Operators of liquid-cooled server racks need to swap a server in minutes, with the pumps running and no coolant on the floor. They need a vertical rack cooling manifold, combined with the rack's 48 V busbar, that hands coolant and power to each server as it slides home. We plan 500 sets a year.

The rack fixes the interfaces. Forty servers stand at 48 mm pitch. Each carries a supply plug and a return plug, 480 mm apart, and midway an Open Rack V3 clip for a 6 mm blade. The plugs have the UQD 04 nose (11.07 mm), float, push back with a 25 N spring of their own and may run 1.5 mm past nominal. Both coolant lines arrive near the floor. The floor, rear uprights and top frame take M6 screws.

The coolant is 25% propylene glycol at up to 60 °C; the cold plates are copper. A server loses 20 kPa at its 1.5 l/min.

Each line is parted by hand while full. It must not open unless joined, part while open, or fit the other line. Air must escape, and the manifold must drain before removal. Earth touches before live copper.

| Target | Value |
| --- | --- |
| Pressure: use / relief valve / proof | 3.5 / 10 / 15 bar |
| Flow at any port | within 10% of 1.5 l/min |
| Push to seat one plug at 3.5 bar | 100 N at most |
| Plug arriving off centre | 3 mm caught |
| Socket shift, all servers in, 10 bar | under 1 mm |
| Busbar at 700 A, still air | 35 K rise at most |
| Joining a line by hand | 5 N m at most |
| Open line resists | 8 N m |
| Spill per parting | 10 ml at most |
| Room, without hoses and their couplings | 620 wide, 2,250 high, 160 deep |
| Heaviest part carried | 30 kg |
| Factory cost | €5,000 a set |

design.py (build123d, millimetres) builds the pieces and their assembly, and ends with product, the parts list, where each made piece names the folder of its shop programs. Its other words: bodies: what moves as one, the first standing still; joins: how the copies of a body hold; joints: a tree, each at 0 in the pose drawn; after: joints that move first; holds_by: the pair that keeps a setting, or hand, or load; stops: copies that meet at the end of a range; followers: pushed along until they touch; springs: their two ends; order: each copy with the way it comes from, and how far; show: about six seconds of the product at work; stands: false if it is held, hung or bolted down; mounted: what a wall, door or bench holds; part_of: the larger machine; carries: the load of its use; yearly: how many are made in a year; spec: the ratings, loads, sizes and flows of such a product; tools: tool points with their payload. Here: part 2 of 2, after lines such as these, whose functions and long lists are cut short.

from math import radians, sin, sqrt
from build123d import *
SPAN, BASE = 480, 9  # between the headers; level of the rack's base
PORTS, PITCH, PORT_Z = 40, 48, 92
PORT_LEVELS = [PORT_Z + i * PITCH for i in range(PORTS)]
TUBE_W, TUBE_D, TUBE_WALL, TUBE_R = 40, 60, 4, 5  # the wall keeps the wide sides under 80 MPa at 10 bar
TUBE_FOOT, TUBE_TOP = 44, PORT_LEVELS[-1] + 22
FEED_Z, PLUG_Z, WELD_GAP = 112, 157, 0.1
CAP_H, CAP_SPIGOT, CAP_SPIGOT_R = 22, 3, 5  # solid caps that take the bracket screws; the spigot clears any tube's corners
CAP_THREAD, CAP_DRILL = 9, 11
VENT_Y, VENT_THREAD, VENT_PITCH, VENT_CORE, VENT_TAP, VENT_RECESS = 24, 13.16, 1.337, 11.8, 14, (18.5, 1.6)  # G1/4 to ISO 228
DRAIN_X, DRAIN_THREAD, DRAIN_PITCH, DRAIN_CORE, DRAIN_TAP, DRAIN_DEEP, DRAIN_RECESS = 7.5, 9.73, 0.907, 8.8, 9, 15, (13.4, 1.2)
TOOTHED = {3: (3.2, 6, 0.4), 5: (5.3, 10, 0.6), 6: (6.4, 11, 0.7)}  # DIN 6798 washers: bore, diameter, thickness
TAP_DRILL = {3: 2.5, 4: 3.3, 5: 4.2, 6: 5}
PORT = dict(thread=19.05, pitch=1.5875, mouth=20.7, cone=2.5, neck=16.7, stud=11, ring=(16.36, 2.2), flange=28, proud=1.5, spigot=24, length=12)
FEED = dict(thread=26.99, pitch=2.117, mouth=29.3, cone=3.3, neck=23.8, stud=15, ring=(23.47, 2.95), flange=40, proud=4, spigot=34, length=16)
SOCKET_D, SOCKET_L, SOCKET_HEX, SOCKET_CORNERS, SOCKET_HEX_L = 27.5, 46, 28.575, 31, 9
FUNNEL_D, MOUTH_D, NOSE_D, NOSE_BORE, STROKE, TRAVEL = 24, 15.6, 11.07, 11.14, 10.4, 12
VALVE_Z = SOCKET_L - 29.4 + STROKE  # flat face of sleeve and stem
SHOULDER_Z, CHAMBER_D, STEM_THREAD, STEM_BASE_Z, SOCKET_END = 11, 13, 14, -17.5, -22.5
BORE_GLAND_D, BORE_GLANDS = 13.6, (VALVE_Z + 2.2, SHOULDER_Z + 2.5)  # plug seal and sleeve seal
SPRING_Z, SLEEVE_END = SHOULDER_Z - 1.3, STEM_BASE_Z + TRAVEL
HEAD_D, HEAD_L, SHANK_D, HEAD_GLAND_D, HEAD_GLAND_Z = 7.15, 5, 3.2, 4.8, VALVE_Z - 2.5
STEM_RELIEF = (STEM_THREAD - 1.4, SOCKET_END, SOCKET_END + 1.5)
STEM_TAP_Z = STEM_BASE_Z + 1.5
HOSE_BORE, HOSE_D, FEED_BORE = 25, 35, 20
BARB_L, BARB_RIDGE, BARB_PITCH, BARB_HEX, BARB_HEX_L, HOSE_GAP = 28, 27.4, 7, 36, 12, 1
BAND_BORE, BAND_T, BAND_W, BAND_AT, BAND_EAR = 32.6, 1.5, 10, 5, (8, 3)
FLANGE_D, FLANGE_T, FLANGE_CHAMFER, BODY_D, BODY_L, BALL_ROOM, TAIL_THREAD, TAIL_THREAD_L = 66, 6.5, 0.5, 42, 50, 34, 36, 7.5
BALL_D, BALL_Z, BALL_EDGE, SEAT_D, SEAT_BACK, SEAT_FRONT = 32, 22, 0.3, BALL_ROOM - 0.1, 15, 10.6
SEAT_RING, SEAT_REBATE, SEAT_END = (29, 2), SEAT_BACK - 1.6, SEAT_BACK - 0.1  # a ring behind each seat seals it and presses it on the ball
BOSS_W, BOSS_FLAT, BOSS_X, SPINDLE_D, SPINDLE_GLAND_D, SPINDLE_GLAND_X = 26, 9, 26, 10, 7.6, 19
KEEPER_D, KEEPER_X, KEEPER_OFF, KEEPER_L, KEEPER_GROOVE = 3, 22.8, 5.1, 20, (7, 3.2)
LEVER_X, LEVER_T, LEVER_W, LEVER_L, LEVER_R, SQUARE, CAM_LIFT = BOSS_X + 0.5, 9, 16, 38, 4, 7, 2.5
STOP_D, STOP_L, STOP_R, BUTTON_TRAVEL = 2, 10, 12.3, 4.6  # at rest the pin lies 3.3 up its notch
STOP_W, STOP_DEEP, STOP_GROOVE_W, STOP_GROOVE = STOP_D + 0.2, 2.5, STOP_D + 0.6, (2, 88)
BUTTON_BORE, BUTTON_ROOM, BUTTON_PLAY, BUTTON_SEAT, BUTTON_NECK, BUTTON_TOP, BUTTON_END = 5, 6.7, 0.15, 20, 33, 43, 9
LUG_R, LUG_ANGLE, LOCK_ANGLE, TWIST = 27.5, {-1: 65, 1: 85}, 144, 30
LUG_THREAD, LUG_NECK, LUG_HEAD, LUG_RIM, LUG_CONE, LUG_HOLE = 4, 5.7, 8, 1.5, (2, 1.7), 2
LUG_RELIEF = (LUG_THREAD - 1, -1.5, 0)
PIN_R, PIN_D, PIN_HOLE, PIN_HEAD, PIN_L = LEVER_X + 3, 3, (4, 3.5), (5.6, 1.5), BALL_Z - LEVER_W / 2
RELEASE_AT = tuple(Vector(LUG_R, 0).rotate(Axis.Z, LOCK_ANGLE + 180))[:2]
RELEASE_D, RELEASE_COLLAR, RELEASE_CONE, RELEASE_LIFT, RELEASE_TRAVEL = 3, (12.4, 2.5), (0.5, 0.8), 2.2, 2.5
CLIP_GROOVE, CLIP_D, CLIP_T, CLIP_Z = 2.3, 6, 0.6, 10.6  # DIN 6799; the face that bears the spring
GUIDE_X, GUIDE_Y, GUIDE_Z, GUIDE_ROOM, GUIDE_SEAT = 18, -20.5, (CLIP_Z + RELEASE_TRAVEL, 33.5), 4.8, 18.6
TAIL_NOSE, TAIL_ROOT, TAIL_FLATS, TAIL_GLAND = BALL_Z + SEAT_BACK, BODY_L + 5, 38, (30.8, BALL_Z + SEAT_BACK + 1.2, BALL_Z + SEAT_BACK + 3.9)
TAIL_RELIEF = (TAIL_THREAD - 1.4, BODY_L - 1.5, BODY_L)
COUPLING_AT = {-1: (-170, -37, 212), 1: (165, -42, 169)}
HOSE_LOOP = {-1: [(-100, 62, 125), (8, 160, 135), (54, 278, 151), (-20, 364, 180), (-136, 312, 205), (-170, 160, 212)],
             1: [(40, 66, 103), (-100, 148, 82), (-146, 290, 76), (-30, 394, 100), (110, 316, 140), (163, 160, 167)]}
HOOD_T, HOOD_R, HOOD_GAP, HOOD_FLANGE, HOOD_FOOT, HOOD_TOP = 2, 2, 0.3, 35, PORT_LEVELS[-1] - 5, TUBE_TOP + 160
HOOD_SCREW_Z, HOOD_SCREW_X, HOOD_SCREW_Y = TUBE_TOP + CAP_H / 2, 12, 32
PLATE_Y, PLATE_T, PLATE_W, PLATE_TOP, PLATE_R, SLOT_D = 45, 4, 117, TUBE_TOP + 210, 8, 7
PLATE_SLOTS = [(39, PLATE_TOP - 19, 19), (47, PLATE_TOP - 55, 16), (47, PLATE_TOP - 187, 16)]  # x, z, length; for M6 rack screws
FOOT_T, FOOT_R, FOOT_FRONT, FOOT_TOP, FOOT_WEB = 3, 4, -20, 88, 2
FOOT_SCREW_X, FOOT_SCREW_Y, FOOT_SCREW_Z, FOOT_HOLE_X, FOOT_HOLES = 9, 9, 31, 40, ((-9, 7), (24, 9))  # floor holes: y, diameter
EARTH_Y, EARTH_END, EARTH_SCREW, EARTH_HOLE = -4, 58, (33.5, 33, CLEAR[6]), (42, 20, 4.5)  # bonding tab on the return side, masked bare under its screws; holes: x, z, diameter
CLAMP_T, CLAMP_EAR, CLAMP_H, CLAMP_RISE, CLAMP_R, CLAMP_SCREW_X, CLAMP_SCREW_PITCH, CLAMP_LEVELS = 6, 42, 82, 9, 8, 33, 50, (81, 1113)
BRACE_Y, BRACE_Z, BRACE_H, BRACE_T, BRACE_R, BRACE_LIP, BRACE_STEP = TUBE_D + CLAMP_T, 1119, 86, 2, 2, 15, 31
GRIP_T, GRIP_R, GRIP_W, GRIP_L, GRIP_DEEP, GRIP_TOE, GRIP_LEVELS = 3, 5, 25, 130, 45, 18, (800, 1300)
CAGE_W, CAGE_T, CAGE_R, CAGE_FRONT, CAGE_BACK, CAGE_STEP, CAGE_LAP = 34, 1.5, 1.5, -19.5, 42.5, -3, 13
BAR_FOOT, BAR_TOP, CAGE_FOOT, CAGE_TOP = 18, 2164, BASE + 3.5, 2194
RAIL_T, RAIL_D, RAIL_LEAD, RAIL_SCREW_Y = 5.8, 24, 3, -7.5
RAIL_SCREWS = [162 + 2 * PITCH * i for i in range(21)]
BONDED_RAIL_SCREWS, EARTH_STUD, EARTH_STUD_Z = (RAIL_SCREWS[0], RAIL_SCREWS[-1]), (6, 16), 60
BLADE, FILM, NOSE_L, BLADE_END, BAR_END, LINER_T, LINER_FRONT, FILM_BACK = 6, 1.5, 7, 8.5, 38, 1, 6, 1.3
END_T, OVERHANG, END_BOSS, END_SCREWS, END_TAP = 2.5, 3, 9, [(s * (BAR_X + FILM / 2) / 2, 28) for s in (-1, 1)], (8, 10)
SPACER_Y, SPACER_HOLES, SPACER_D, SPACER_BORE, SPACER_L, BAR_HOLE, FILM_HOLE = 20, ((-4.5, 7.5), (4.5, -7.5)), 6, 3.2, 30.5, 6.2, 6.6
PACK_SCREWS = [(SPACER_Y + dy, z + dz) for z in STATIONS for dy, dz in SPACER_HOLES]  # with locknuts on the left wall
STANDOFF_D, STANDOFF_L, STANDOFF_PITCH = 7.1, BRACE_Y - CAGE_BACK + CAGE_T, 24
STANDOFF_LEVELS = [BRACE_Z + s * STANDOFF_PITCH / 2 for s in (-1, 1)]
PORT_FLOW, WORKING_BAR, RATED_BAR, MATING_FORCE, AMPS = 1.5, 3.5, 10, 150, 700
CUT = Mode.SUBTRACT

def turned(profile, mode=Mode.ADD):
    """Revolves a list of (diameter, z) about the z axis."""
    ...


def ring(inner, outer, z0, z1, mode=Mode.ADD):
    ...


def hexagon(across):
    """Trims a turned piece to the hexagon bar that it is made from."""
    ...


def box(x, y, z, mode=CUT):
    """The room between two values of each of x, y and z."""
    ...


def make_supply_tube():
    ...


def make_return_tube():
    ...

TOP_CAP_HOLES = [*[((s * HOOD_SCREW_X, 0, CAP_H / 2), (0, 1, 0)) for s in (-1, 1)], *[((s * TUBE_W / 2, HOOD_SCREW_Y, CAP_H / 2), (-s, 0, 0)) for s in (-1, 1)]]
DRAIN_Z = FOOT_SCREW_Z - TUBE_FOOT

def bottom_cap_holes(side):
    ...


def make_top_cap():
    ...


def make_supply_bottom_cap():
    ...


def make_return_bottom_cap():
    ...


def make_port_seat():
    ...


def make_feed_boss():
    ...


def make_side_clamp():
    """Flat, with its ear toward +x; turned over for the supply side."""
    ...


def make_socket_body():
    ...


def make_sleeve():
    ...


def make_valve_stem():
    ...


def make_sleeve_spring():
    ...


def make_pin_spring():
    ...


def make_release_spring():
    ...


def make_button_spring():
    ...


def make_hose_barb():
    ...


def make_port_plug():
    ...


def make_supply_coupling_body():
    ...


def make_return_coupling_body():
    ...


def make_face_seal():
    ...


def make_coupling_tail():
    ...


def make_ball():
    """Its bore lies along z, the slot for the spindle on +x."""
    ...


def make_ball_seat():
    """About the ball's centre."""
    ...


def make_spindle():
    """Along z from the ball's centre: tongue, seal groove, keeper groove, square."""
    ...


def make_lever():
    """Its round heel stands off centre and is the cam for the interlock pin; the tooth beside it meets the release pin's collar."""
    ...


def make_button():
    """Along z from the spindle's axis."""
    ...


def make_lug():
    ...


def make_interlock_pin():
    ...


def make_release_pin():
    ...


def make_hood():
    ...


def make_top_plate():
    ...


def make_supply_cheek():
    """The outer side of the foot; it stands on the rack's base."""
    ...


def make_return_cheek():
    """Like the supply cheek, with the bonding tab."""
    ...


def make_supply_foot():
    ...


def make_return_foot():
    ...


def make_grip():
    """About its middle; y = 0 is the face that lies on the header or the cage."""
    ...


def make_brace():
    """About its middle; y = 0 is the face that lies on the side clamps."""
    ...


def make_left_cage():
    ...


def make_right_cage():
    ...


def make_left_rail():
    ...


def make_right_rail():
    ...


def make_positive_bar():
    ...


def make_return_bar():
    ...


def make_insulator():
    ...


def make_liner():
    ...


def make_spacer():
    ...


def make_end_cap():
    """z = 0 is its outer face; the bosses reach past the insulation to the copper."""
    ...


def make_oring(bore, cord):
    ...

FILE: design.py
def make_button_screw(d, length):
    """ISO 7380."""
    head, high, key = {3: (5.7, 1.65, 2), 4: (7.6, 2.2, 2.5), 5: (9.5, 2.75, 3), 6: (10.5, 3.3, 4)}[d]
    with BuildPart() as screw:
        with BuildSketch(Plane.XZ):
            with BuildLine():
                Polyline((0.2 * head, high), (0, high), (0, -length), (d / 2, -length), (d / 2, 0), (head / 2, 0), (head / 2, 0.15 * high))
                RadiusArc((0.2 * head, high), (head / 2, 0.15 * high), 0.6 * head)
            make_face()
        revolve(axis=Axis.Z)
        with BuildSketch(Plane.XY.offset(high)):
            RegularPolygon(key / 2, 6, major_radius=False)
        extrude(amount=-0.6 * high, mode=CUT)
    return screw.part


def make_pack_screw():
    """ISO 4762 M3 x 40."""
    with BuildPart() as screw:
        turned([(5, 3), (5.5, 2.7), (5.5, 0), (3, 0), (3, -39.6), (2.3, -40)])
        with BuildSketch(Plane.XY.offset(3)):
            RegularPolygon(2.5 / 2, 6, major_radius=False)
        extrude(amount=-1.6, mode=CUT)
    return screw.part


def make_bolt():
    """ISO 4017 M6 x 20."""
    with BuildPart() as bolt:
        turned([(10, 4), (11.5, 3.4), (11.5, 0), (6, 0), (6, -19.4), (4.8, -20)])
        hexagon(10)
    return bolt.part


def make_nut(d, across, high, collar=0):
    """ISO 4032, or ISO 10511 with the height of its locking collar."""
    with BuildPart() as nut:
        crown = [(0.8 * across, high + collar), (0.95 * across, high)] if collar else []
        turned([*crown, (across, high), (1.16 * across, 0.87 * high), (1.16 * across, 0.13 * high), (across, 0)])
        hexagon(across)
        Hole(d / 2)
    return nut.part


def make_clip():
    with BuildPart() as clip:
        ring(CLIP_GROOVE, CLIP_D, 0, CLIP_T)
        box((-0.42 * CLIP_GROOVE, 0.42 * CLIP_GROOVE), (0, CLIP_D), (0, CLIP_T))
    return clip.part


def make_ring(inner, outer, length):
    with BuildPart() as part:
        ring(inner, outer, 0, length)
    return part.part


def make_dowel(d, length):
    with BuildPart() as dowel:
        turned([(d - 0.6, 0), (d, 0.3), (d, length - 0.3), (d - 0.6, length)])
    return dowel.part


def make_air_vent():
    with BuildPart() as vent:
        turned([(9, 78), (9, 70), (26, 70), (28, 68), (28, 12), (24, 10), (24, 0), (VENT_THREAD, 0), (VENT_THREAD, -10)])
        with BuildSketch():
            Circle(14)
            RegularPolygon(11, 6, major_radius=False, mode=CUT)
        extrude(amount=10, mode=CUT)
    return vent.part

def make_drain_valve():
    """Thread, neck, hexagon and cap; it opens only when a fill or drain hose is plugged on."""
    with BuildPart() as valve:
        turned([(11, 22), (13, 21), (13, 13), (17, 13), (17, 7), (14.5, 7), (14.5, 0), (DRAIN_THREAD, 0), (DRAIN_THREAD, -7)])
        hexagon(15)
    return valve.part


def make_hose_clamp():
    """Stepless ear clamp, closed."""
    with BuildPart() as clamp:
        box((-BAND_EAR[0] / 2, BAND_EAR[0] / 2), (BAND_BORE / 2 + 0.5, BAND_BORE / 2 + BAND_T + BAND_EAR[1]), (0, BAND_W), Mode.ADD)
        fillet(clamp.edges().filter_by(Axis.Z).group_by(Axis.Y)[-1], BAND_T)
        ring(BAND_BORE, BAND_BORE + 2 * BAND_T, 0, BAND_W)
    return clamp.part


def make_earth_stud():
    d, length = EARTH_STUD
    with BuildPart() as pin:
        turned([(d, 0), (d, length - 0.6), (d - 1.2, length)])
    return pin.part

def make_hose(side):
    """From the header's barb round a loop to the coupling's tail."""
    start, inward = feed(side) * Pos(0, 0, BARB_HEX_L + HOSE_GAP), Vector(-side, 0, 0)
    end, along = coupling(side) * Pos(0, 0, TAIL_ROOT + HOSE_GAP), Vector(0, 1, 0)
    a, b = start.position + inward * BARB_L, end.position + along * BARB_L
    with BuildPart() as hose:
        with BuildLine() as path:
            Line(start.position, a)
            Spline(a, *HOSE_LOOP[side], b, tangents=(inward, -along))
            Line(b, end.position)
        with BuildSketch(Plane(start)):
            Circle(HOSE_D / 2)
            Circle(HOSE_BORE / 2, mode=CUT)
        sweep(path=path.line)
    return hose.part


# Places
SIDES = (-1, 1)


def facing(at, way):
    """A place whose z points the given way."""
    return Plane(at, x_dir=(0, 1, 0) if way[0] else (1, 0, 0), z_dir=way).location


def header(side, x=0, y=0, z=0):
    return Vector(side * SPAN / 2 + x, y, z)


def feed(side):
    return facing(header(side, -side * (TUBE_W / 2 + FEED["proud"]), TUBE_D / 2, FEED_Z), (-side, 0, 0))


def spare(side):
    return facing(header(side, 0, TUBE_D + PORT["proud"], PLUG_Z), (0, 1, 0))


def drain(side):
    return facing(header(side, side * DRAIN_X, TUBE_D, FOOT_SCREW_Z), (0, 1, 0))


def coupling(side):
    return Plane(COUPLING_AT[side], x_dir=(-1, 0, 0), z_dir=(0, 1, 0)).location


def spindle(side):
    """z along the spindle from the ball's centre, y along the shut lever."""
    return coupling(side) * Pos(0, 0, BALL_Z) * Rot(0, 90, 0)


def button(side):
    """z along the shut lever from the spindle's axis."""
    return spindle(side) * Pos(0, 0, LEVER_X + LEVER_T / 2) * Rot(-90, 0, 0)


def on_washer(place, d, washer=True):
    """Lifted by a toothed washer."""
    return place * Pos(0, 0, TOOTHED[d][2] * washer)


PORT_PLACES = [facing(header(s, 0, -PORT["proud"], z), (0, -1, 0)) for s in SIDES for z in PORT_LEVELS]
LOW_EARS, BRACE_EARS = [[facing(header(s, s * CLAMP_SCREW_X, y, z + k * CLAMP_SCREW_PITCH / 2), (0, 1, 0)) for s in SIDES for k in (-1, 1)]
                        for y, z in zip((BRACE_Y, BRACE_Y + BRACE_T), CLAMP_LEVELS)]
FOOT_PLACES = [facing(header(s, z=TUBE_FOOT) + at - Vector(way) * FOOT_T, tuple(-Vector(way))) for s in SIDES for at, way in bottom_cap_holes(s)]
EARTH_PLACES = [facing(header(1, EARTH_SCREW[0], EARTH_Y + FOOT_T, EARTH_SCREW[1]), (0, 1, 0)), facing((0, CAGE_BACK, EARTH_STUD_Z), (0, 1, 0))]
BRACE_PLACES = [facing((0, BRACE_Y + BRACE_T, z), (0, 1, 0)) for z in STANDOFF_LEVELS]
END_PLACES = [Pos(0, 0, BAR_FOOT), Pos(0, 0, BAR_TOP) * Rot(0, 180, 0)]
GRIP_PLACES = [Pos(x, y, z) for x, y in ((-SPAN / 2, TUBE_D), (SPAN / 2, TUBE_D), (0, CAGE_BACK)) for z in GRIP_LEVELS]
RACK_SCREWS = [header(s, s * x * (1 if k else -1), PLATE_Y + PLATE_T, z + (0 if k else 4)) for s in SIDES for k, (x, z, _) in enumerate(PLATE_SLOTS)]

if __name__ == "__main__":
    seat, socket, sleeve, stem, spring = make_port_seat(), make_socket_body(), make_sleeve(), make_valve_stem(), make_sleeve_spring()
    port_seal, bore_seal, stem_seal = make_oring(*PORT["ring"]), make_oring(11, 1.5), make_oring(4.5, 1.5)
    clamp, spacer, lug, ball_seat, bolt = make_side_clamp(), make_spacer(), make_lug(), make_ball_seat(), make_bolt()
    hood_screw, foot_screw, rail_screw, pack_screw = make_button_screw(5, 8), make_button_screw(6, 10), make_button_screw(3, 6), make_pack_screw()
    hose_clamp, washer, pack_nut = make_hose_clamp(), make_ring(6.4, 12, 1.6), make_nut(3, 5.5, 2.4, 1.6)
    wall = CAGE_W / 2 - CAGE_T
    assembly = Compound(children=[
        Pos(header(-1)) * make_supply_tube(),  # Supply tube-1
        Pos(header(1)) * make_return_tube(),  # Return tube-1
        *[Pos(header(s, z=TUBE_TOP)) * make_top_cap() for s in SIDES],  # Top cap
        Pos(header(-1, z=TUBE_FOOT)) * make_supply_bottom_cap(),  # Supply bottom cap-1
        Pos(header(1, z=TUBE_FOOT)) * make_return_bottom_cap(),  # Return bottom cap-1
        *[place * seat for place in PORT_PLACES + [spare(s) for s in SIDES]],  # Port seat
        *[feed(s) * make_feed_boss() for s in SIDES],  # Feed boss
        *[Plane(header(s, 0, TUBE_D + CLAMP_T / 2, z), x_dir=(s, 0, 0), z_dir=(0, -s, 0)).location * clamp for z in CLAMP_LEVELS for s in SIDES],  # Side clamp
        *[place * socket for place in PORT_PLACES],  # Socket body
        *[place * sleeve for place in PORT_PLACES],  # Sleeve
        *[place * stem for place in PORT_PLACES],  # Valve stem
        *[place * Pos(0, 0, STEM_BASE_Z) * spring for place in PORT_PLACES],  # Sleeve spring
        *[place * Pos(0, 0, BORE_GLANDS[0]) * bore_seal for place in PORT_PLACES],  # Plug seal
        *[place * Pos(0, 0, BORE_GLANDS[1]) * bore_seal for place in PORT_PLACES],  # Sleeve seal
        *[place * Pos(0, 0, HEAD_GLAND_Z) * stem_seal for place in PORT_PLACES],  # Stem seal
        *[place * Pos(0, 0, -PORT["ring"][1] / 2) * port_seal for place in PORT_PLACES + [spare(s) for s in SIDES]],  # Port seal
        *[Pos(header(s, 0, VENT_Y, TUBE_TOP + CAP_H)) * make_air_vent() for s in SIDES],  # Air vent
        *[Pos(header(s, 0, VENT_Y, TUBE_TOP + CAP_H - VENT_RECESS[1] / 2)) * make_oring(14, 2) for s in SIDES],  # Vent seal
        *[spare(s) * make_port_plug() for s in SIDES],  # Port plug
        *[drain(s) * make_drain_valve() for s in SIDES],  # Drain valve
        *[drain(s) * Pos(0, 0, -DRAIN_RECESS[1] / 2) * make_oring(10, 1.5) for s in SIDES],  # Drain seal
        *[feed(s) * make_hose_barb() for s in SIDES],  # Hose barb
        *[feed(s) * Pos(0, 0, -FEED["ring"][1] / 2) * make_oring(*FEED["ring"]) for s in SIDES],  # Feed seal
        make_hose(-1),  # Supply hose-1
        make_hose(1),  # Return hose-1
        *[place * Pos(0, 0, root + BAND_AT) * hose_clamp for s in SIDES for place, root in ((feed(s) * Rot(0, 0, 90 + 90 * s), BARB_HEX_L), (coupling(s), TAIL_ROOT))],  # Hose clamp
        coupling(-1) * make_supply_coupling_body(),  # Supply coupling body-1
        coupling(1) * make_return_coupling_body(),  # Return coupling body-1
        *[coupling(s) * make_coupling_tail() for s in SIDES],  # Coupling tail
        *[coupling(s) * Pos(0, 0, sum(TAIL_GLAND[1:]) / 2) * make_oring(30.5, 2) for s in SIDES],  # Tail seal
        *[coupling(s) * make_face_seal() for s in SIDES],  # Face seal
        *[coupling(s) * Pos(0, 0, BALL_Z) * Rot(turn, 0, 0) * ball_seat for s in SIDES for turn in (180, 0)],  # Ball seat
        *[coupling(s) * Pos(0, 0, BALL_Z + k * (SEAT_REBATE + SEAT_BACK) / 2) * make_oring(*SEAT_RING) for s in SIDES for k in (-1, 1)],  # Seat seal
        *[coupling(s) * Pos(0, 0, BALL_Z) * Rot(90, 0, 0) * make_ball() for s in SIDES],  # Ball
        *[spindle(s) * make_spindle() for s in SIDES],  # Spindle
        *[spindle(s) * Pos(0, 0, SPINDLE_GLAND_X) * make_oring(7.5, 1.5) for s in SIDES],  # Spindle seal
        *[spindle(s) * Pos(KEEPER_OFF, BOSS_W / 2 - 1, KEEPER_X) * Rot(90, 0, 0) * make_dowel(KEEPER_D, KEEPER_L) for s in SIDES],  # Keeper pin
        *[spindle(s) * Pos(0, 0, LEVER_X) * make_lever() for s in SIDES],  # Lever
        *[spindle(s) * Pos(0, STOP_R, BOSS_X - STOP_DEEP + 0.5) * make_dowel(STOP_D, STOP_L) for s in SIDES],  # Stop pin
        *[button(s) * make_button() for s in SIDES],  # Button
        *[button(s) * Pos(0, 0, BUTTON_SEAT) * make_button_spring() for s in SIDES],  # Button spring
        *[spindle(s) * Pos(0, 0, LEVER_X + LEVER_T) * make_ring(4.3, 9, 0.8) for s in SIDES],  # Lever washer
        *[spindle(s) * Pos(0, 0, LEVER_X + LEVER_T + 0.8) * make_button_screw(4, 6) for s in SIDES],  # Lever screw
        *[coupling(s) * Pos(PIN_R, 0, 0) * make_interlock_pin() for s in SIDES],  # Interlock pin
        *[coupling(s) * Pos(PIN_R, 0, FLANGE_T) * make_pin_spring() for s in SIDES],  # Pin spring
        *[coupling(s) * Pos(*RELEASE_AT) * make_release_pin() for s in SIDES],  # Release pin
        *[coupling(s) * Pos(*RELEASE_AT, CLIP_Z) * make_release_spring() for s in SIDES],  # Release spring
        *[coupling(s) * Pos(*RELEASE_AT, CLIP_Z - CLIP_T) * make_clip() for s in SIDES],  # Release clip
        *[coupling(s) * Rot(0, 0, LUG_ANGLE[s] + turn) * Pos(LUG_R, 0, 0) * Rot(180, 0, 0) * lug for s in SIDES for turn in (0, 180)],  # Lug
        *[Pos(header(s)) * make_hood() for s in SIDES],  # Hood
        *[Pos(header(s)) * make_top_plate() for s in SIDES],  # Top plate
        *[facing(header(s, x, y, HOOD_SCREW_Z) - Vector(way) * (HOOD_T + HOOD_GAP * abs(way[0])), tuple(-Vector(way))) * hood_screw for s in SIDES for (x, y, _), way in TOP_CAP_HOLES],  # Hood screw
        *[facing(at, (0, 1, 0)) * washer for at in RACK_SCREWS],  # Rack washer
        *[facing(at, (0, 1, 0)) * Pos(0, 0, 1.6) * bolt for at in RACK_SCREWS],  # Rack bolt
        Pos(header(-1)) * make_supply_foot(),  # Supply foot-1
        Pos(header(1)) * make_return_foot(),  # Return foot-1
        Pos(header(-1)) * make_supply_cheek(),  # Supply cheek-1
        Pos(header(1)) * make_return_cheek(),  # Return cheek-1
        *[on_washer(place, 6, place is FOOT_PLACES[-1]) * foot_screw for place in FOOT_PLACES],  # Foot screw
        facing(header(1, EARTH_SCREW[0], EARTH_Y, EARTH_SCREW[1]), (0, -1, 0)) * make_button_screw(6, 16),  # Earth screw-1
        EARTH_PLACES[1] * Pos(0, 0, -CAGE_T) * make_earth_stud(),  # Earth stud-1
        *[on_washer(place, 6) * Rot(0, 0, 30) * make_nut(6, 10, 5.2) for place in EARTH_PLACES],  # Earth nut
        *[place * make_ring(*TOOTHED[6]) for place in (*EARTH_PLACES, FOOT_PLACES[-1], *BRACE_EARS)],  # Earth washer
        *[Pos(header(s, -s * FOOT_HOLE_X, FOOT_HOLES[0][0], BASE + FOOT_T)) * make_button_screw(6, 12) for s in SIDES],  # Floor screw
        Pos(0, BRACE_Y, BRACE_Z) * make_brace(),  # Brace-1
        *[place * make_grip() for place in GRIP_PLACES],  # Grip
        *[place * bolt for place in LOW_EARS + [on_washer(ear, 6) for ear in BRACE_EARS]],  # Clamp bolt
        make_left_cage(),  # Left cage-1
        make_right_cage(),  # Right cage-1
        *[facing((0, CAGE_BACK - CAGE_T, z), (0, 1, 0)) * make_ring(5, STANDOFF_D, STANDOFF_L) for z in STANDOFF_LEVELS],  # Standoff
        *[place * make_ring(*TOOTHED[5]) for place in BRACE_PLACES],  # Brace washer
        *[on_washer(place, 5) * make_button_screw(5, 10) for place in BRACE_PLACES],  # Brace screw
        Pos(-wall, CAGE_FRONT) * make_left_rail(),  # Left rail-1
        Pos(wall, CAGE_FRONT) * make_right_rail(),  # Right rail-1
        *[facing((s * CAGE_W / 2, RAIL_SCREW_Y, z), (s, 0, 0)) * make_ring(*TOOTHED[3]) for s in SIDES for z in BONDED_RAIL_SCREWS],  # Rail washer
        *[on_washer(facing((s * CAGE_W / 2, RAIL_SCREW_Y, z), (s, 0, 0)), 3, z in BONDED_RAIL_SCREWS) * rail_screw for s in SIDES for z in RAIL_SCREWS],  # Rail screw
        make_positive_bar(),  # Positive bar-1
        make_return_bar(),  # Return bar-1
        make_insulator(),  # Insulator-1
        *[Pos(s * (wall - LINER_T / 2)) * make_liner() for s in SIDES],  # Liner
        *[facing((-SPACER_L / 2, y, z), (1, 0, 0)) * spacer for y, z in PACK_SCREWS],  # Spacer
        *[place * make_end_cap() for place in END_PLACES],  # End cap
        *[place * Pos(at) * Rot(180, 0, 0) * make_button_screw(4, 12) for place in END_PLACES for at in END_SCREWS],  # End screw
        *[facing((CAGE_W / 2, y, z), (1, 0, 0)) * pack_screw for y, z in PACK_SCREWS],  # Pack screw
        *[facing((-CAGE_W / 2, y, z), (-1, 0, 0)) * pack_nut for y, z in PACK_SCREWS],  # Pack nut
    ])


def point(place, x=0, y=0, z=0):
    return list((place * Pos(x, y, z)).position)


def copies(name, numbers):
    return [f"{name}-{n}" for n in numbers]


def thread(male, d, pitch, z0, z1, x=0, y=0):
    return {"male": male, "d": d, "pitch": pitch, "from": [x, y, z0], "to": [x, y, z1]}


def port_thread(p, male):
    return thread(male, p["thread"], p["pitch"], -p["cone"] - (2 if male else 0.3), -p["stud" if male else "length"])


def hole_thread(at, along, d, depth):
    return {"male": False, "d": d, "pitch": round(d - TAP_DRILL[d], 1), "from": list(at), "to": list(Vector(at) + Vector(along) * depth)}


def made(name, material, finish, *threads):
    return {name: {"folder": name.lower().replace(" ", "_"), "material": material, "finish": finish, **({"threads": list(threads)} if threads else {})}}


def seal(name, bore, cord):
    return {name: {"bought": f"ORING {bore}x{cord}", "material": "rubber EPDM", "finish": "black rubber"}}


def bright(designation, **more):
    return {"bought": designation, "finish": "zinc steel", **more}


def put(names, way, travel, **more):
    return {"put": [names] if isinstance(names, str) else names, "from": list(way), "travel": travel, **more}


STAINLESS, STEEL, BLACK, BRIGHT = "stainless steel 304", "steel DC01", "#1e1e20 paint", "stainless steel"
FRONT, REAR, ABOVE, BELOW, LEFT, RIGHT = (0, -1, 0), (0, 1, 0), (0, 0, 1), (0, 0, -1), (-1, 0, 0), (1, 0, 0)
LINES = list(zip((1, 2), SIDES, ("Supply", "Return")))
SOCKETS = range(1, len(PORT_PLACES) + 1)
EACH = len(SOCKETS) // 2
VENT_AT = (0, VENT_Y, CAP_H - VENT_RECESS[1])
BODY = {n: f"{line} coupling body-1" for n, _, line in LINES}

def bottom_cap(side, line):
    outlet = hole_thread((side * DRAIN_X, TUBE_D - DRAIN_RECESS[1], DRAIN_Z), FRONT, 6, DRAIN_TAP - DRAIN_RECESS[1]) | {"d": DRAIN_THREAD, "pitch": DRAIN_PITCH}
    return made(f"{line} bottom cap", STAINLESS, BLACK, outlet, *[hole_thread(*h, 6, CAP_THREAD) for h in bottom_cap_holes(side)])


def coupling_body(side, line):
    lugs = [hole_thread(place.position, ABOVE, LUG_THREAD, FLANGE_T) for place in PolarLocations(LUG_R, 2, LUG_ANGLE[side])]
    return made(f"{line} coupling body", STAINLESS, BRIGHT, thread(False, TAIL_THREAD, 1, BODY_L, BODY_L - TAIL_THREAD_L), *lugs)


def ports_of(n):
    return SOCKETS[(n - 1) * EACH:n * EACH]


def both(joint, value):
    return {f"{line.lower()} {joint}": value for _, _, line in LINES}


def socket_steps(k):
    stem = [{"put": [f"Valve stem-{k}"]}, put(f"Stem seal-{k}", FRONT, 6)]
    return {"group": f"socket {k}", "steps": [
        {"put": [f"Socket body-{k}"]}, put(f"Sleeve seal-{k}", FRONT, 25), put(f"Plug seal-{k}", FRONT, 20), put(f"Port seal-{k}", REAR, 23),
        put(f"Sleeve-{k}", REAR, 50), put(f"Sleeve spring-{k}", REAR, 35), {"group": f"stem {k}", "steps": stem}, put(f"@stem {k}", REAR, 50)]}

def header_steps(n, side, line):
    # The seats are tapped and the tube is flushed while its ends are still open; the caps are welded on after that.
    # The vent is tightened before the hood goes over it
    inward, rear = (-side, 0, 0), len(SOCKETS) + n
    weldment = [{"put": [f"{line} tube-1"]}, put(copies("Port seat", ports_of(n)), FRONT, 15), put(f"Port seat-{rear}", REAR, 15), put(f"Feed boss-{n}", inward, 20),
                put(f"Top cap-{n}", ABOVE, 10), put(f"{line} bottom cap-1", BELOW, 10), put(copies("Side clamp", (n, n + 2)), REAR, 10),
                put(copies("Grip", (2 * n - 1, 2 * n)), REAR, 10)]
    return {"group": f"{line} header", "steps": [
        *weldment, *[socket_steps(k) for k in ports_of(n)], *[put(f"@socket {k}", FRONT, 25) for k in ports_of(n)],
        put(f"Vent seal-{n}", ABOVE, 5), put(f"Air vent-{n}", ABOVE, 12), put(f"Drain seal-{n}", REAR, 5), put(f"Drain valve-{n}", REAR, 15),
        {"group": f"plug {n}", "steps": [{"put": [f"Port plug-{n}"]}, put(f"Port seal-{rear}", FRONT, 12)]}, put(f"@plug {n}", REAR, 15),
        {"group": f"barb {n}", "steps": [{"put": [f"Hose barb-{n}"]}, put(f"Feed seal-{n}", (side, 0, 0), 17)]}, put(f"@barb {n}", inward, 20),
        {"group": f"hood {n}", "steps": [{"put": [f"Top plate-{n}"]}, put(f"Hood-{n}", FRONT, 10)]}, put(f"@hood {n}", ABOVE, 135),
        put(copies("Hood screw", (4 * n - 3, 4 * n - 2)), FRONT, 10), put(f"Hood screw-{4 * n - 1}", LEFT, 10), put(f"Hood screw-{4 * n}", RIGHT, 10),
        put(f"{line} foot-1", BELOW, 80), put(f"{line} cheek-1", (side, 0, 0), 10), *([put("Earth washer-3", RIGHT, 5)] if side > 0 else []),
        *[put(f"Foot screw-{3 * n - 2 + k}", way, 12) for k, way in enumerate((REAR, LEFT, RIGHT))]]}


def coupling_steps(n):
    # The release pin's guide is packed with PFPE grease, which EPDM bears; its tip, the lug heads and the ramps are greased too
    return {"group": f"coupling {n}", "steps": [
        {"put": [BODY[n]]}, put(copies("Lug", (2 * n - 1, 2 * n)), FRONT, 10), put(f"Face seal-{n}", FRONT, 5),
        put(f"Seat seal-{2 * n - 1}", REAR, 45), put(f"Ball seat-{2 * n - 1}", REAR, 45),
        put(f"Release pin-{n}", REAR, 45), put(f"Release spring-{n}", FRONT, 25), put(f"Release clip-{n}", BELOW, 8),
        put(f"Pin spring-{n}", LEFT, 8), put(f"Interlock pin-{n}", REAR, 52),
        {"group": f"spindle {n}", "steps": [{"put": [f"Spindle-{n}"]}, put(f"Spindle seal-{n}", RIGHT, 8)]}, put(f"@spindle {n}", LEFT, 15),
        put(f"Keeper pin-{n}", ABOVE, 26), put(f"Ball-{n}", REAR, 45), put(f"Ball seat-{2 * n}", REAR, 20), put(f"Seat seal-{2 * n}", REAR, 18),
        {"group": f"tail {n}", "steps": [{"put": [f"Coupling tail-{n}"]}, put(f"Tail seal-{n}", FRONT, 5)]}, put(f"@tail {n}", REAR, 15),
        {"group": f"lever {n}", "steps": [{"put": [f"Lever-{n}"]}, put(f"Button spring-{n}", ABOVE, 18), put(f"Button-{n}", ABOVE, 32), put(f"Stop pin-{n}", RIGHT, 10)]},
        put(f"@lever {n}", LEFT, 12),
        put(f"Lever washer-{n}", LEFT, 5), put(f"Lever screw-{n}", LEFT, 8)]}


def hose_steps(n, side, line):
    # The clamps go on wide and their ears are pinched last with hand pincers; cutting an ear frees the hose for a change.
    sleeved = [{"put": [f"{line} hose-1"]}, put(f"Hose clamp-{2 * n - 1}", (side, 0, 0), 20), put(f"Hose clamp-{2 * n}", FRONT, 20)]
    return [{"group": f"hose {n}", "steps": sleeved}, put(f"@hose {n}", (-side, 0, 0), BARB_L), put(f"@coupling {n}", FRONT, 35)]


def flows(n, side, line):
    """The whole flow between coupling and header, and one server's share between header and top socket."""
    k, inside = ports_of(n)[-1], list(header(side, 0, TUBE_D / 2, PORT_LEVELS[2]))
    ways = [((point(coupling(side), z=3), inside), PORTS * PORT_FLOW, FEED_BORE - 1, {f"{line.lower()} release": RELEASE_LIFT, f"{line.lower()} valve": 90}),
            ((inside, point(PORT_PLACES[k - 1], z=SOCKET_L - 8)), PORT_FLOW, 3, {f"port {k}": STROKE})]
    return [{"of": "PG25", "bar": RATED_BAR, "lpm": lpm, "in": ends[side > 0], "out": ends[side < 0], "bore": bore, "open": joints, "shut": dict.fromkeys(joints, 0)}
            for ends, lpm, bore, joints in ways]


RAILS, PACKS = len(RAIL_SCREWS), range(1, len(PACK_SCREWS) + 1)
# The pack stays in its fixture, held by the blade, until the welded cage has been put over it and screwed
BUSBAR_STEPS = [
    {"group": "cage", "steps": [{"put": ["Right cage-1"]}, put([*copies("Standoff", (1, 2)), "Earth stud-1"], FRONT, 80), put("Left cage-1", FRONT, 65),
                                put(copies("Grip", (5, 6)), REAR, 10)]},
    {"group": "busbar", "steps": [
        {"put": ["Insulator-1"]}, put("Positive bar-1", RIGHT, 15), put("Return bar-1", LEFT, 15), put(copies("Spacer", PACKS), RIGHT, 32),
        put("Liner-1", LEFT, 5), put("Liner-2", RIGHT, 5), put("End cap-1", BELOW, 8), put(copies("End screw", (1, 2)), BELOW, 14),
        put("End cap-2", ABOVE, 8), put(copies("End screw", (3, 4)), ABOVE, 14), put("@cage", REAR, 60),
        put(copies("Pack screw", PACKS), RIGHT, 42), put(copies("Pack nut", PACKS), LEFT, 8),
        put(["Left rail-1", "Right rail-1"], FRONT, 26), put(copies("Rail washer", (1, 2)), LEFT, 5), put(copies("Rail washer", (3, 4)), RIGHT, 5),
        put(copies("Rail screw", range(1, RAILS + 1)), LEFT, 8), put(copies("Rail screw", range(RAILS + 1, 2 * RAILS + 1)), RIGHT, 8),
        put("Earth washer-2", REAR, 16), put("Earth nut-2", REAR, 16)]}]

product = {
    "name": "Blind-mate rack coolant manifold pair with busbar",
    "yearly": 500,
    "pieces": {
        **made("Supply tube", STAINLESS, BLACK), **made("Return tube", STAINLESS, BLACK),
        **made("Top cap", STAINLESS, BLACK, hole_thread(VENT_AT, BELOW, 6, 12) | {"d": VENT_THREAD, "pitch": VENT_PITCH}, *[hole_thread(*h, 5, CAP_THREAD) for h in TOP_CAP_HOLES]),
        **bottom_cap(-1, "Supply"), **bottom_cap(1, "Return"),
        **made("Port seat", STAINLESS, BRIGHT, port_thread(PORT, False)),
        **made("Feed boss", STAINLESS, BLACK, port_thread(FEED, False)),
        **made("Side clamp", STAINLESS, BLACK), **made("Grip", STAINLESS, BLACK),
        **made("Socket body", STAINLESS, BRIGHT, port_thread(PORT, True), thread(False, STEM_THREAD, 1, SOCKET_END, STEM_TAP_Z)),
        **made("Sleeve", STAINLESS, BRIGHT),
        **made("Valve stem", STAINLESS, BRIGHT, thread(True, STEM_THREAD, 1, STEM_BASE_Z, STEM_RELIEF[2])),
        **made("Sleeve spring", STAINLESS, BRIGHT),
        **made("Port plug", STAINLESS, BRIGHT, port_thread(PORT, True)),
        **made("Hose barb", STAINLESS, BRIGHT, port_thread(FEED, True)),
        **coupling_body(-1, "Supply"), **coupling_body(1, "Return"),
        **made("Face seal", "rubber EPDM", "black rubber"),  # 55 Shore A: the pair presses with about 150 N
        **made("Button", STAINLESS, BRIGHT), **made("Button spring", STAINLESS, BRIGHT),
        **made("Coupling tail", STAINLESS, BRIGHT, thread(True, TAIL_THREAD, 1, TAIL_NOSE + 7.5, TAIL_RELIEF[1])),
        **made("Ball", STAINLESS, BRIGHT), **made("Ball seat", "PTFE", "white plastic"), **made("Spindle", STAINLESS, BRIGHT), **made("Lever", STAINLESS, BRIGHT),
        **made("Lug", STAINLESS, BRIGHT, thread(True, LUG_THREAD, 0.7, LUG_RELIEF[1], -FLANGE_T)),
        **made("Interlock pin", STAINLESS, BRIGHT), **made("Pin spring", STAINLESS, BRIGHT), **made("Release pin", STAINLESS, BRIGHT), **made("Release spring", STAINLESS, BRIGHT),
        **made("Hood", STAINLESS, BLACK), **made("Top plate", STAINLESS, BLACK), **made("Supply foot", STAINLESS, BLACK), **made("Return foot", STAINLESS, BLACK),
        **made("Brace", STEEL, BLACK), **made("Left cage", STEEL, BLACK), **made("Right cage", STEEL, BLACK),
        **made("Supply cheek", STAINLESS, BLACK), **made("Return cheek", STAINLESS, BLACK),
        # Too long for the shop's tanks, these four are plated outside: the rails with black nickel, which conducts, the bars with silver
        **made("Left rail", "aluminium 6063-T6", "blackened steel"), **made("Right rail", "aluminium 6063-T6", "blackened steel"),
        **made("Positive bar", "copper", "silver"), **made("Return bar", "copper", "silver"),
        **made("Insulator", "PBT-GF30 V0", "black plastic"), **made("Liner", "PBT-GF30 V0", "black plastic"),
        **made("Spacer", "PC V0", "black plastic"), **made("End cap", "PC V0", "black plastic"),
        **seal("Port seal", *PORT["ring"]), **seal("Feed seal", *FEED["ring"]), **seal("Plug seal", 11, 1.5), **seal("Sleeve seal", 11, 1.5), **seal("Stem seal", 4.5, 1.5),
        **seal("Vent seal", 14, 2), **seal("Drain seal", 10, 1.5), **seal("Tail seal", 30.5, 2), **seal("Spindle seal", 7.5, 1.5), **seal("Seat seal", *SEAT_RING),
        "Air vent": {"bought": "automatic air vent G1/4 with check valve, stainless, 10 bar, proof-tested to 15 bar", "material": STAINLESS, "finish": BRIGHT, "grams": 140,
                     "threads": [thread(True, VENT_THREAD, VENT_PITCH, 0, -10)]},
        "Drain valve": {"bought": "self-sealing fill and drain valve G1/8, quick-connect, with screw cap, stainless and EPDM, 10 bar, proof-tested to 15 bar", "material": STAINLESS,
                        "finish": BRIGHT, "grams": 22, "threads": [thread(True, DRAIN_THREAD, DRAIN_PITCH, 0, -7)]},
        **{f"{line} hose": {"bought": "reinforced EPDM coolant hose 25 x 35, 10 bar, proof-tested to 15 bar, burst 40 bar", "material": "rubber EPDM", "finish": "#303032 rubber"} for _, _, line in LINES},
        "Hose clamp": {"bought": "heavy-duty stepless ear clamp 36.1, band 10, stainless", "material": STAINLESS, "finish": BRIGHT},
        "Keeper pin": {"bought": f"spring pin ISO 8752 {KEEPER_D} x {KEEPER_L}, stainless", "material": STAINLESS, "finish": BRIGHT},
        "Stop pin": {"bought": f"spring pin ISO 8752 {STOP_D} x {STOP_L} C, hardened stainless", "material": "stainless steel 420", "finish": BRIGHT},
        "Release clip": {"bought": f"DIN6799 {CLIP_GROOVE}", "material": STAINLESS, "finish": BRIGHT},
        "Lever washer": bright("ISO7089 M4"), "Lever screw": bright("ISO7380 M4x6"),
        "Hood screw": bright("ISO7380 M5x8"), "Foot screw": bright("ISO7380 M6x10"), "Earth screw": bright("ISO7380 M6x16"), "Earth nut": bright("ISO4032 M6"),
        "Earth stud": bright("STUD M6x16"), "End screw": {"bought": "ISO7380 M4x12", "material": "PA6 V0", "finish": "black plastic"},
        **{name: bright(f"toothed lock washer DIN 6798 A M{d}", material="spring steel") for name, d in (("Earth washer", 6), ("Brace washer", 5), ("Rail washer", 3))},
        "Rack washer": bright("ISO7089 M6"), "Rack bolt": bright("ISO4017 M6x20", hosted=True), "Floor screw": bright("ISO7380 M6x12", hosted=True),
        "Clamp bolt": bright("ISO4017 M6x20"), "Standoff": bright("STANDOFF M5x25"), "Brace screw": bright("ISO7380 M5x10"),
        "Rail screw": {"bought": "ISO7380 M3x6", "finish": "blackened steel"}, "Pack screw": {"bought": "ISO4762 M3x40", "finish": "blackened steel"},
        "Pack nut": {"bought": "ISO10511 M3", "finish": "blackened steel"},
    },
    "bodies": {
        "frame": ["Supply tube-1"],
        **{f"sleeve {k}": [f"Sleeve-{k}"] for k in SOCKETS},
        **{f"valve {n}": [f"{piece}-{n}" for piece in ("Spindle", "Spindle seal", "Ball", "Lever", "Lever washer", "Lever screw")] for n in (1, 2)},
        **{f"interlock {n}": [f"Interlock pin-{n}"] for n in (1, 2)},
        **{f"release {n}": [f"Release pin-{n}", f"Release clip-{n}"] for n in (1, 2)},
        **{f"button {n}": [f"Button-{n}", f"Stop pin-{n}"] for n in (1, 2)},
    },
    "joins": [
        # Laser welds on the headers, spot welds on the hoods and the cage
        *[[f"Port seat-{k}", f"{line} tube-1", "weld"] for n, _, line in LINES for k in (*ports_of(n), len(SOCKETS) + n)],
        *[[copy, f"{line} tube-1", "weld"] for n, _, line in LINES for copy in (f"Top cap-{n}", f"{line} bottom cap-1", f"Feed boss-{n}", *copies("Side clamp", (n, n + 2)),
                                                                                         *copies("Grip", (2 * n - 1, 2 * n)))],
        *[[f"Hood-{n}", f"Top plate-{n}", "weld"] for n in (1, 2)], ["Left cage-1", "Right cage-1", "weld"],
        *[[copy, "Right cage-1", "weld"] for copy in copies("Grip", (5, 6))],
        *[[copy, f"{line} hose-1", "crimp"] for n, _, line in LINES for copy in (f"Hose barb-{n}", f"Coupling tail-{n}", *copies("Hose clamp", (2 * n - 1, 2 * n)))],
        *[[f"{pin}-{n}", seat, "press"] for n in (1, 2) for pin, seat in (("Keeper pin", BODY[n]), ("Stop pin", f"Button-{n}"))],
        *[[f"Face seal-{n}", BODY[n], "snap"] for n in (1, 2)],
        *[[copy, "Right cage-1", "press"] for copy in (*copies("Standoff", (1, 2)), "Earth stud-1")],
        # Threadlocker
        *[[f"Valve stem-{k}", f"Socket body-{k}", "glue"] for k in SOCKETS],
        *[[copy, BODY[n], "glue"] for n in (1, 2) for copy in (f"Coupling tail-{n}", *copies("Lug", (2 * n - 1, 2 * n)))],
        *[[f"Lever screw-{n}", f"Spindle-{n}", "glue"] for n in (1, 2)],
    ],
    "joints": [
        *[{"name": f"port {k}", "type": "slide", "on": "frame", "moves": f"sleeve {k}", "at": point(place, z=VALVE_Z), "axis": REAR, "range": [0, TRAVEL]}
          for k, place in zip(SOCKETS, PORT_PLACES)],
        *[{"name": f"{line.lower()} valve", "type": "hinge", "on": "frame", "moves": f"valve {n}", "at": point(spindle(s), z=BOSS_X), "axis": LEFT, "range": [0, 90],
           "after": {f"{line.lower()} release": RELEASE_LIFT, f"{line.lower()} button": BUTTON_TRAVEL}, "holds_by": [f"Stop pin-{n}", BODY[n]]} for n, s, line in LINES],
        *[{"name": f"{line.lower()} button", "type": "slide", "on": f"valve {n}", "moves": f"button {n}", "at": point(button(s), z=BUTTON_SEAT), "axis": BELOW,
           "range": [0, BUTTON_TRAVEL]} for n, s, line in LINES],
        *[{"name": f"{line.lower()} release", "type": "slide", "on": "frame", "moves": f"release {n}", "at": point(coupling(s), *RELEASE_AT, GUIDE_SEAT), "axis": REAR,
           "range": [0, RELEASE_TRAVEL]} for n, s, line in LINES],
        *[{"name": f"{line.lower()} interlock", "type": "slide", "on": "frame", "moves": f"interlock {n}", "at": point(coupling(s), PIN_R), "axis": FRONT, "range": [0, CAM_LIFT]}
          for n, s, line in LINES],
    ],
    "stops": [
        *[{"joint": f"port {k}", "at": at, "between": [f"Sleeve-{k}", f"{stop}-{k}"]} for k in SOCKETS for at, stop in ((0, "Socket body"), (TRAVEL, "Valve stem"))],
        *[{"joint": f"{line.lower()} valve", "at": at, "between": [f"Stop pin-{n}", BODY[n]]} for n, _, line in LINES for at in (0, 90)],
        *[{"joint": f"{line.lower()} release", "at": at, "between": [f"Release {piece}-{n}", BODY[n]]} for n, _, line in LINES
          for at, piece in ((0, "pin"), (RELEASE_TRAVEL, "clip"))],
        *[{"joint": f"{line.lower()} button", "at": at, "between": [f"Stop pin-{n}", f"Lever-{n}"]} for n, _, line in LINES for at in (0, BUTTON_TRAVEL)],
    ],
    "followers": [{"joint": f"{line.lower()} interlock", "between": [f"Interlock pin-{n}", f"Lever-{n}"], "toward": -1} for n, _, line in LINES],
    "springs": [
        *[{"copy": f"Sleeve spring-{k}", "from": ["frame", point(place, z=STEM_BASE_Z)], "to": [f"sleeve {k}", point(place, z=SPRING_Z)]} for k, place in zip(SOCKETS, PORT_PLACES)],
        *[{"copy": f"Pin spring-{n}", "from": ["frame", point(coupling(s), PIN_R, 0, FLANGE_T)], "to": [f"interlock {n}", point(coupling(s), PIN_R, 0, PIN_L - PIN_HEAD[1])]}
          for n, s, _ in LINES],
        *[{"copy": f"Release spring-{n}", "from": ["frame", point(coupling(s), *RELEASE_AT, GUIDE_SEAT)], "to": [f"release {n}", point(coupling(s), *RELEASE_AT, CLIP_Z)]}
          for n, s, _ in LINES],
        *[{"copy": f"Button spring-{n}", "from": [f"valve {n}", point(button(s), z=BUTTON_SEAT)], "to": [f"button {n}", point(button(s), z=BUTTON_NECK)]} for n, s, _ in LINES],
    ],
    "order": [
        *[header_steps(*line) for line in LINES], *BUSBAR_STEPS, *[coupling_steps(n) for n in (1, 2)],
        {"put": ["@Supply header"]}, put("Brace-1", REAR, 20), put("@Return header", FRONT, 120),
        put(copies("Earth washer", range(4, 8)), REAR, 5), put(copies("Clamp bolt", range(1, 9)), REAR, 22),
        put("@busbar", FRONT, 70), put(copies("Brace washer", (1, 2)), REAR, 5), put(copies("Brace screw", (1, 2)), REAR, 12),
        put("Earth screw-1", FRONT, 18), put("Earth washer-1", REAR, 15), put("Earth nut-1", REAR, 15),
        *[step for line in LINES for step in hose_steps(*line)],
        put(copies("Rack washer", range(1, 7)), REAR, 5), put(copies("Rack bolt", range(1, 7)), REAR, 22), put(copies("Floor screw", (1, 2)), ABOVE, 14),
    ],
    "show": [
        {"move": both("release", RELEASE_LIFT) | both("button", BUTTON_TRAVEL), "seconds": 0.5},
        {"move": both("valve", 90), "seconds": 1.2},
        {"move": both("button", 0), "seconds": 0.3},
        {"move": {f"port {k}": STROKE for k in SOCKETS}, "seconds": 1},
        {"move": {f"port {k}": 0 for k in SOCKETS}, "seconds": 1},
        {"move": both("button", BUTTON_TRAVEL), "seconds": 0.3},
        {"move": both("valve", 0), "seconds": 1.2},
        {"move": both("release", 0) | both("button", 0), "seconds": 0.5},
    ],
    "stands": False,
    "part_of": "server rack",
    # The rack also holds the feet and the tabs and ears of the busbar's cage, on faces other than this one
    "mounted": ["Top plate-1", "Top plate-2", *copies("Side clamp", range(1, 5))],
    "carries": [{"on": copies("Socket body", SOCKETS), "newtons": MATING_FORCE * len(SOCKETS), "way": REAR}],
    "spec": {
        "mates": [["Socket body-1", "UQD04 socket"]],
        # The headers come out drained; the busbar and the return cheek, with its earth lead, stay on the rack's own screws
        "swap": {"pull": REAR, "grip": "Supply tube-1", "tools": True,
                 "undo": [*copies("Rack bolt", range(1, 7)), *copies("Floor screw", (1, 2)), *copies("Clamp bolt", range(1, 9)), *copies("Brace screw", (1, 2)), "Foot screw-6"]},
        "loop": {"of": "PG25", "lpm": PORTS * PORT_FLOW, "bar": WORKING_BAR},
        "flows": [flow for line in LINES for flow in flows(*line)],
        "loads": [{"in": f"{line} tube-1", "bar": RATED_BAR} for _, _, line in LINES],
        "amps": {"Positive bar-1": AMPS, "Return bar-1": AMPS},
        "live": {"Positive bar-1": 48},
        "grams": 73000,
    },
}
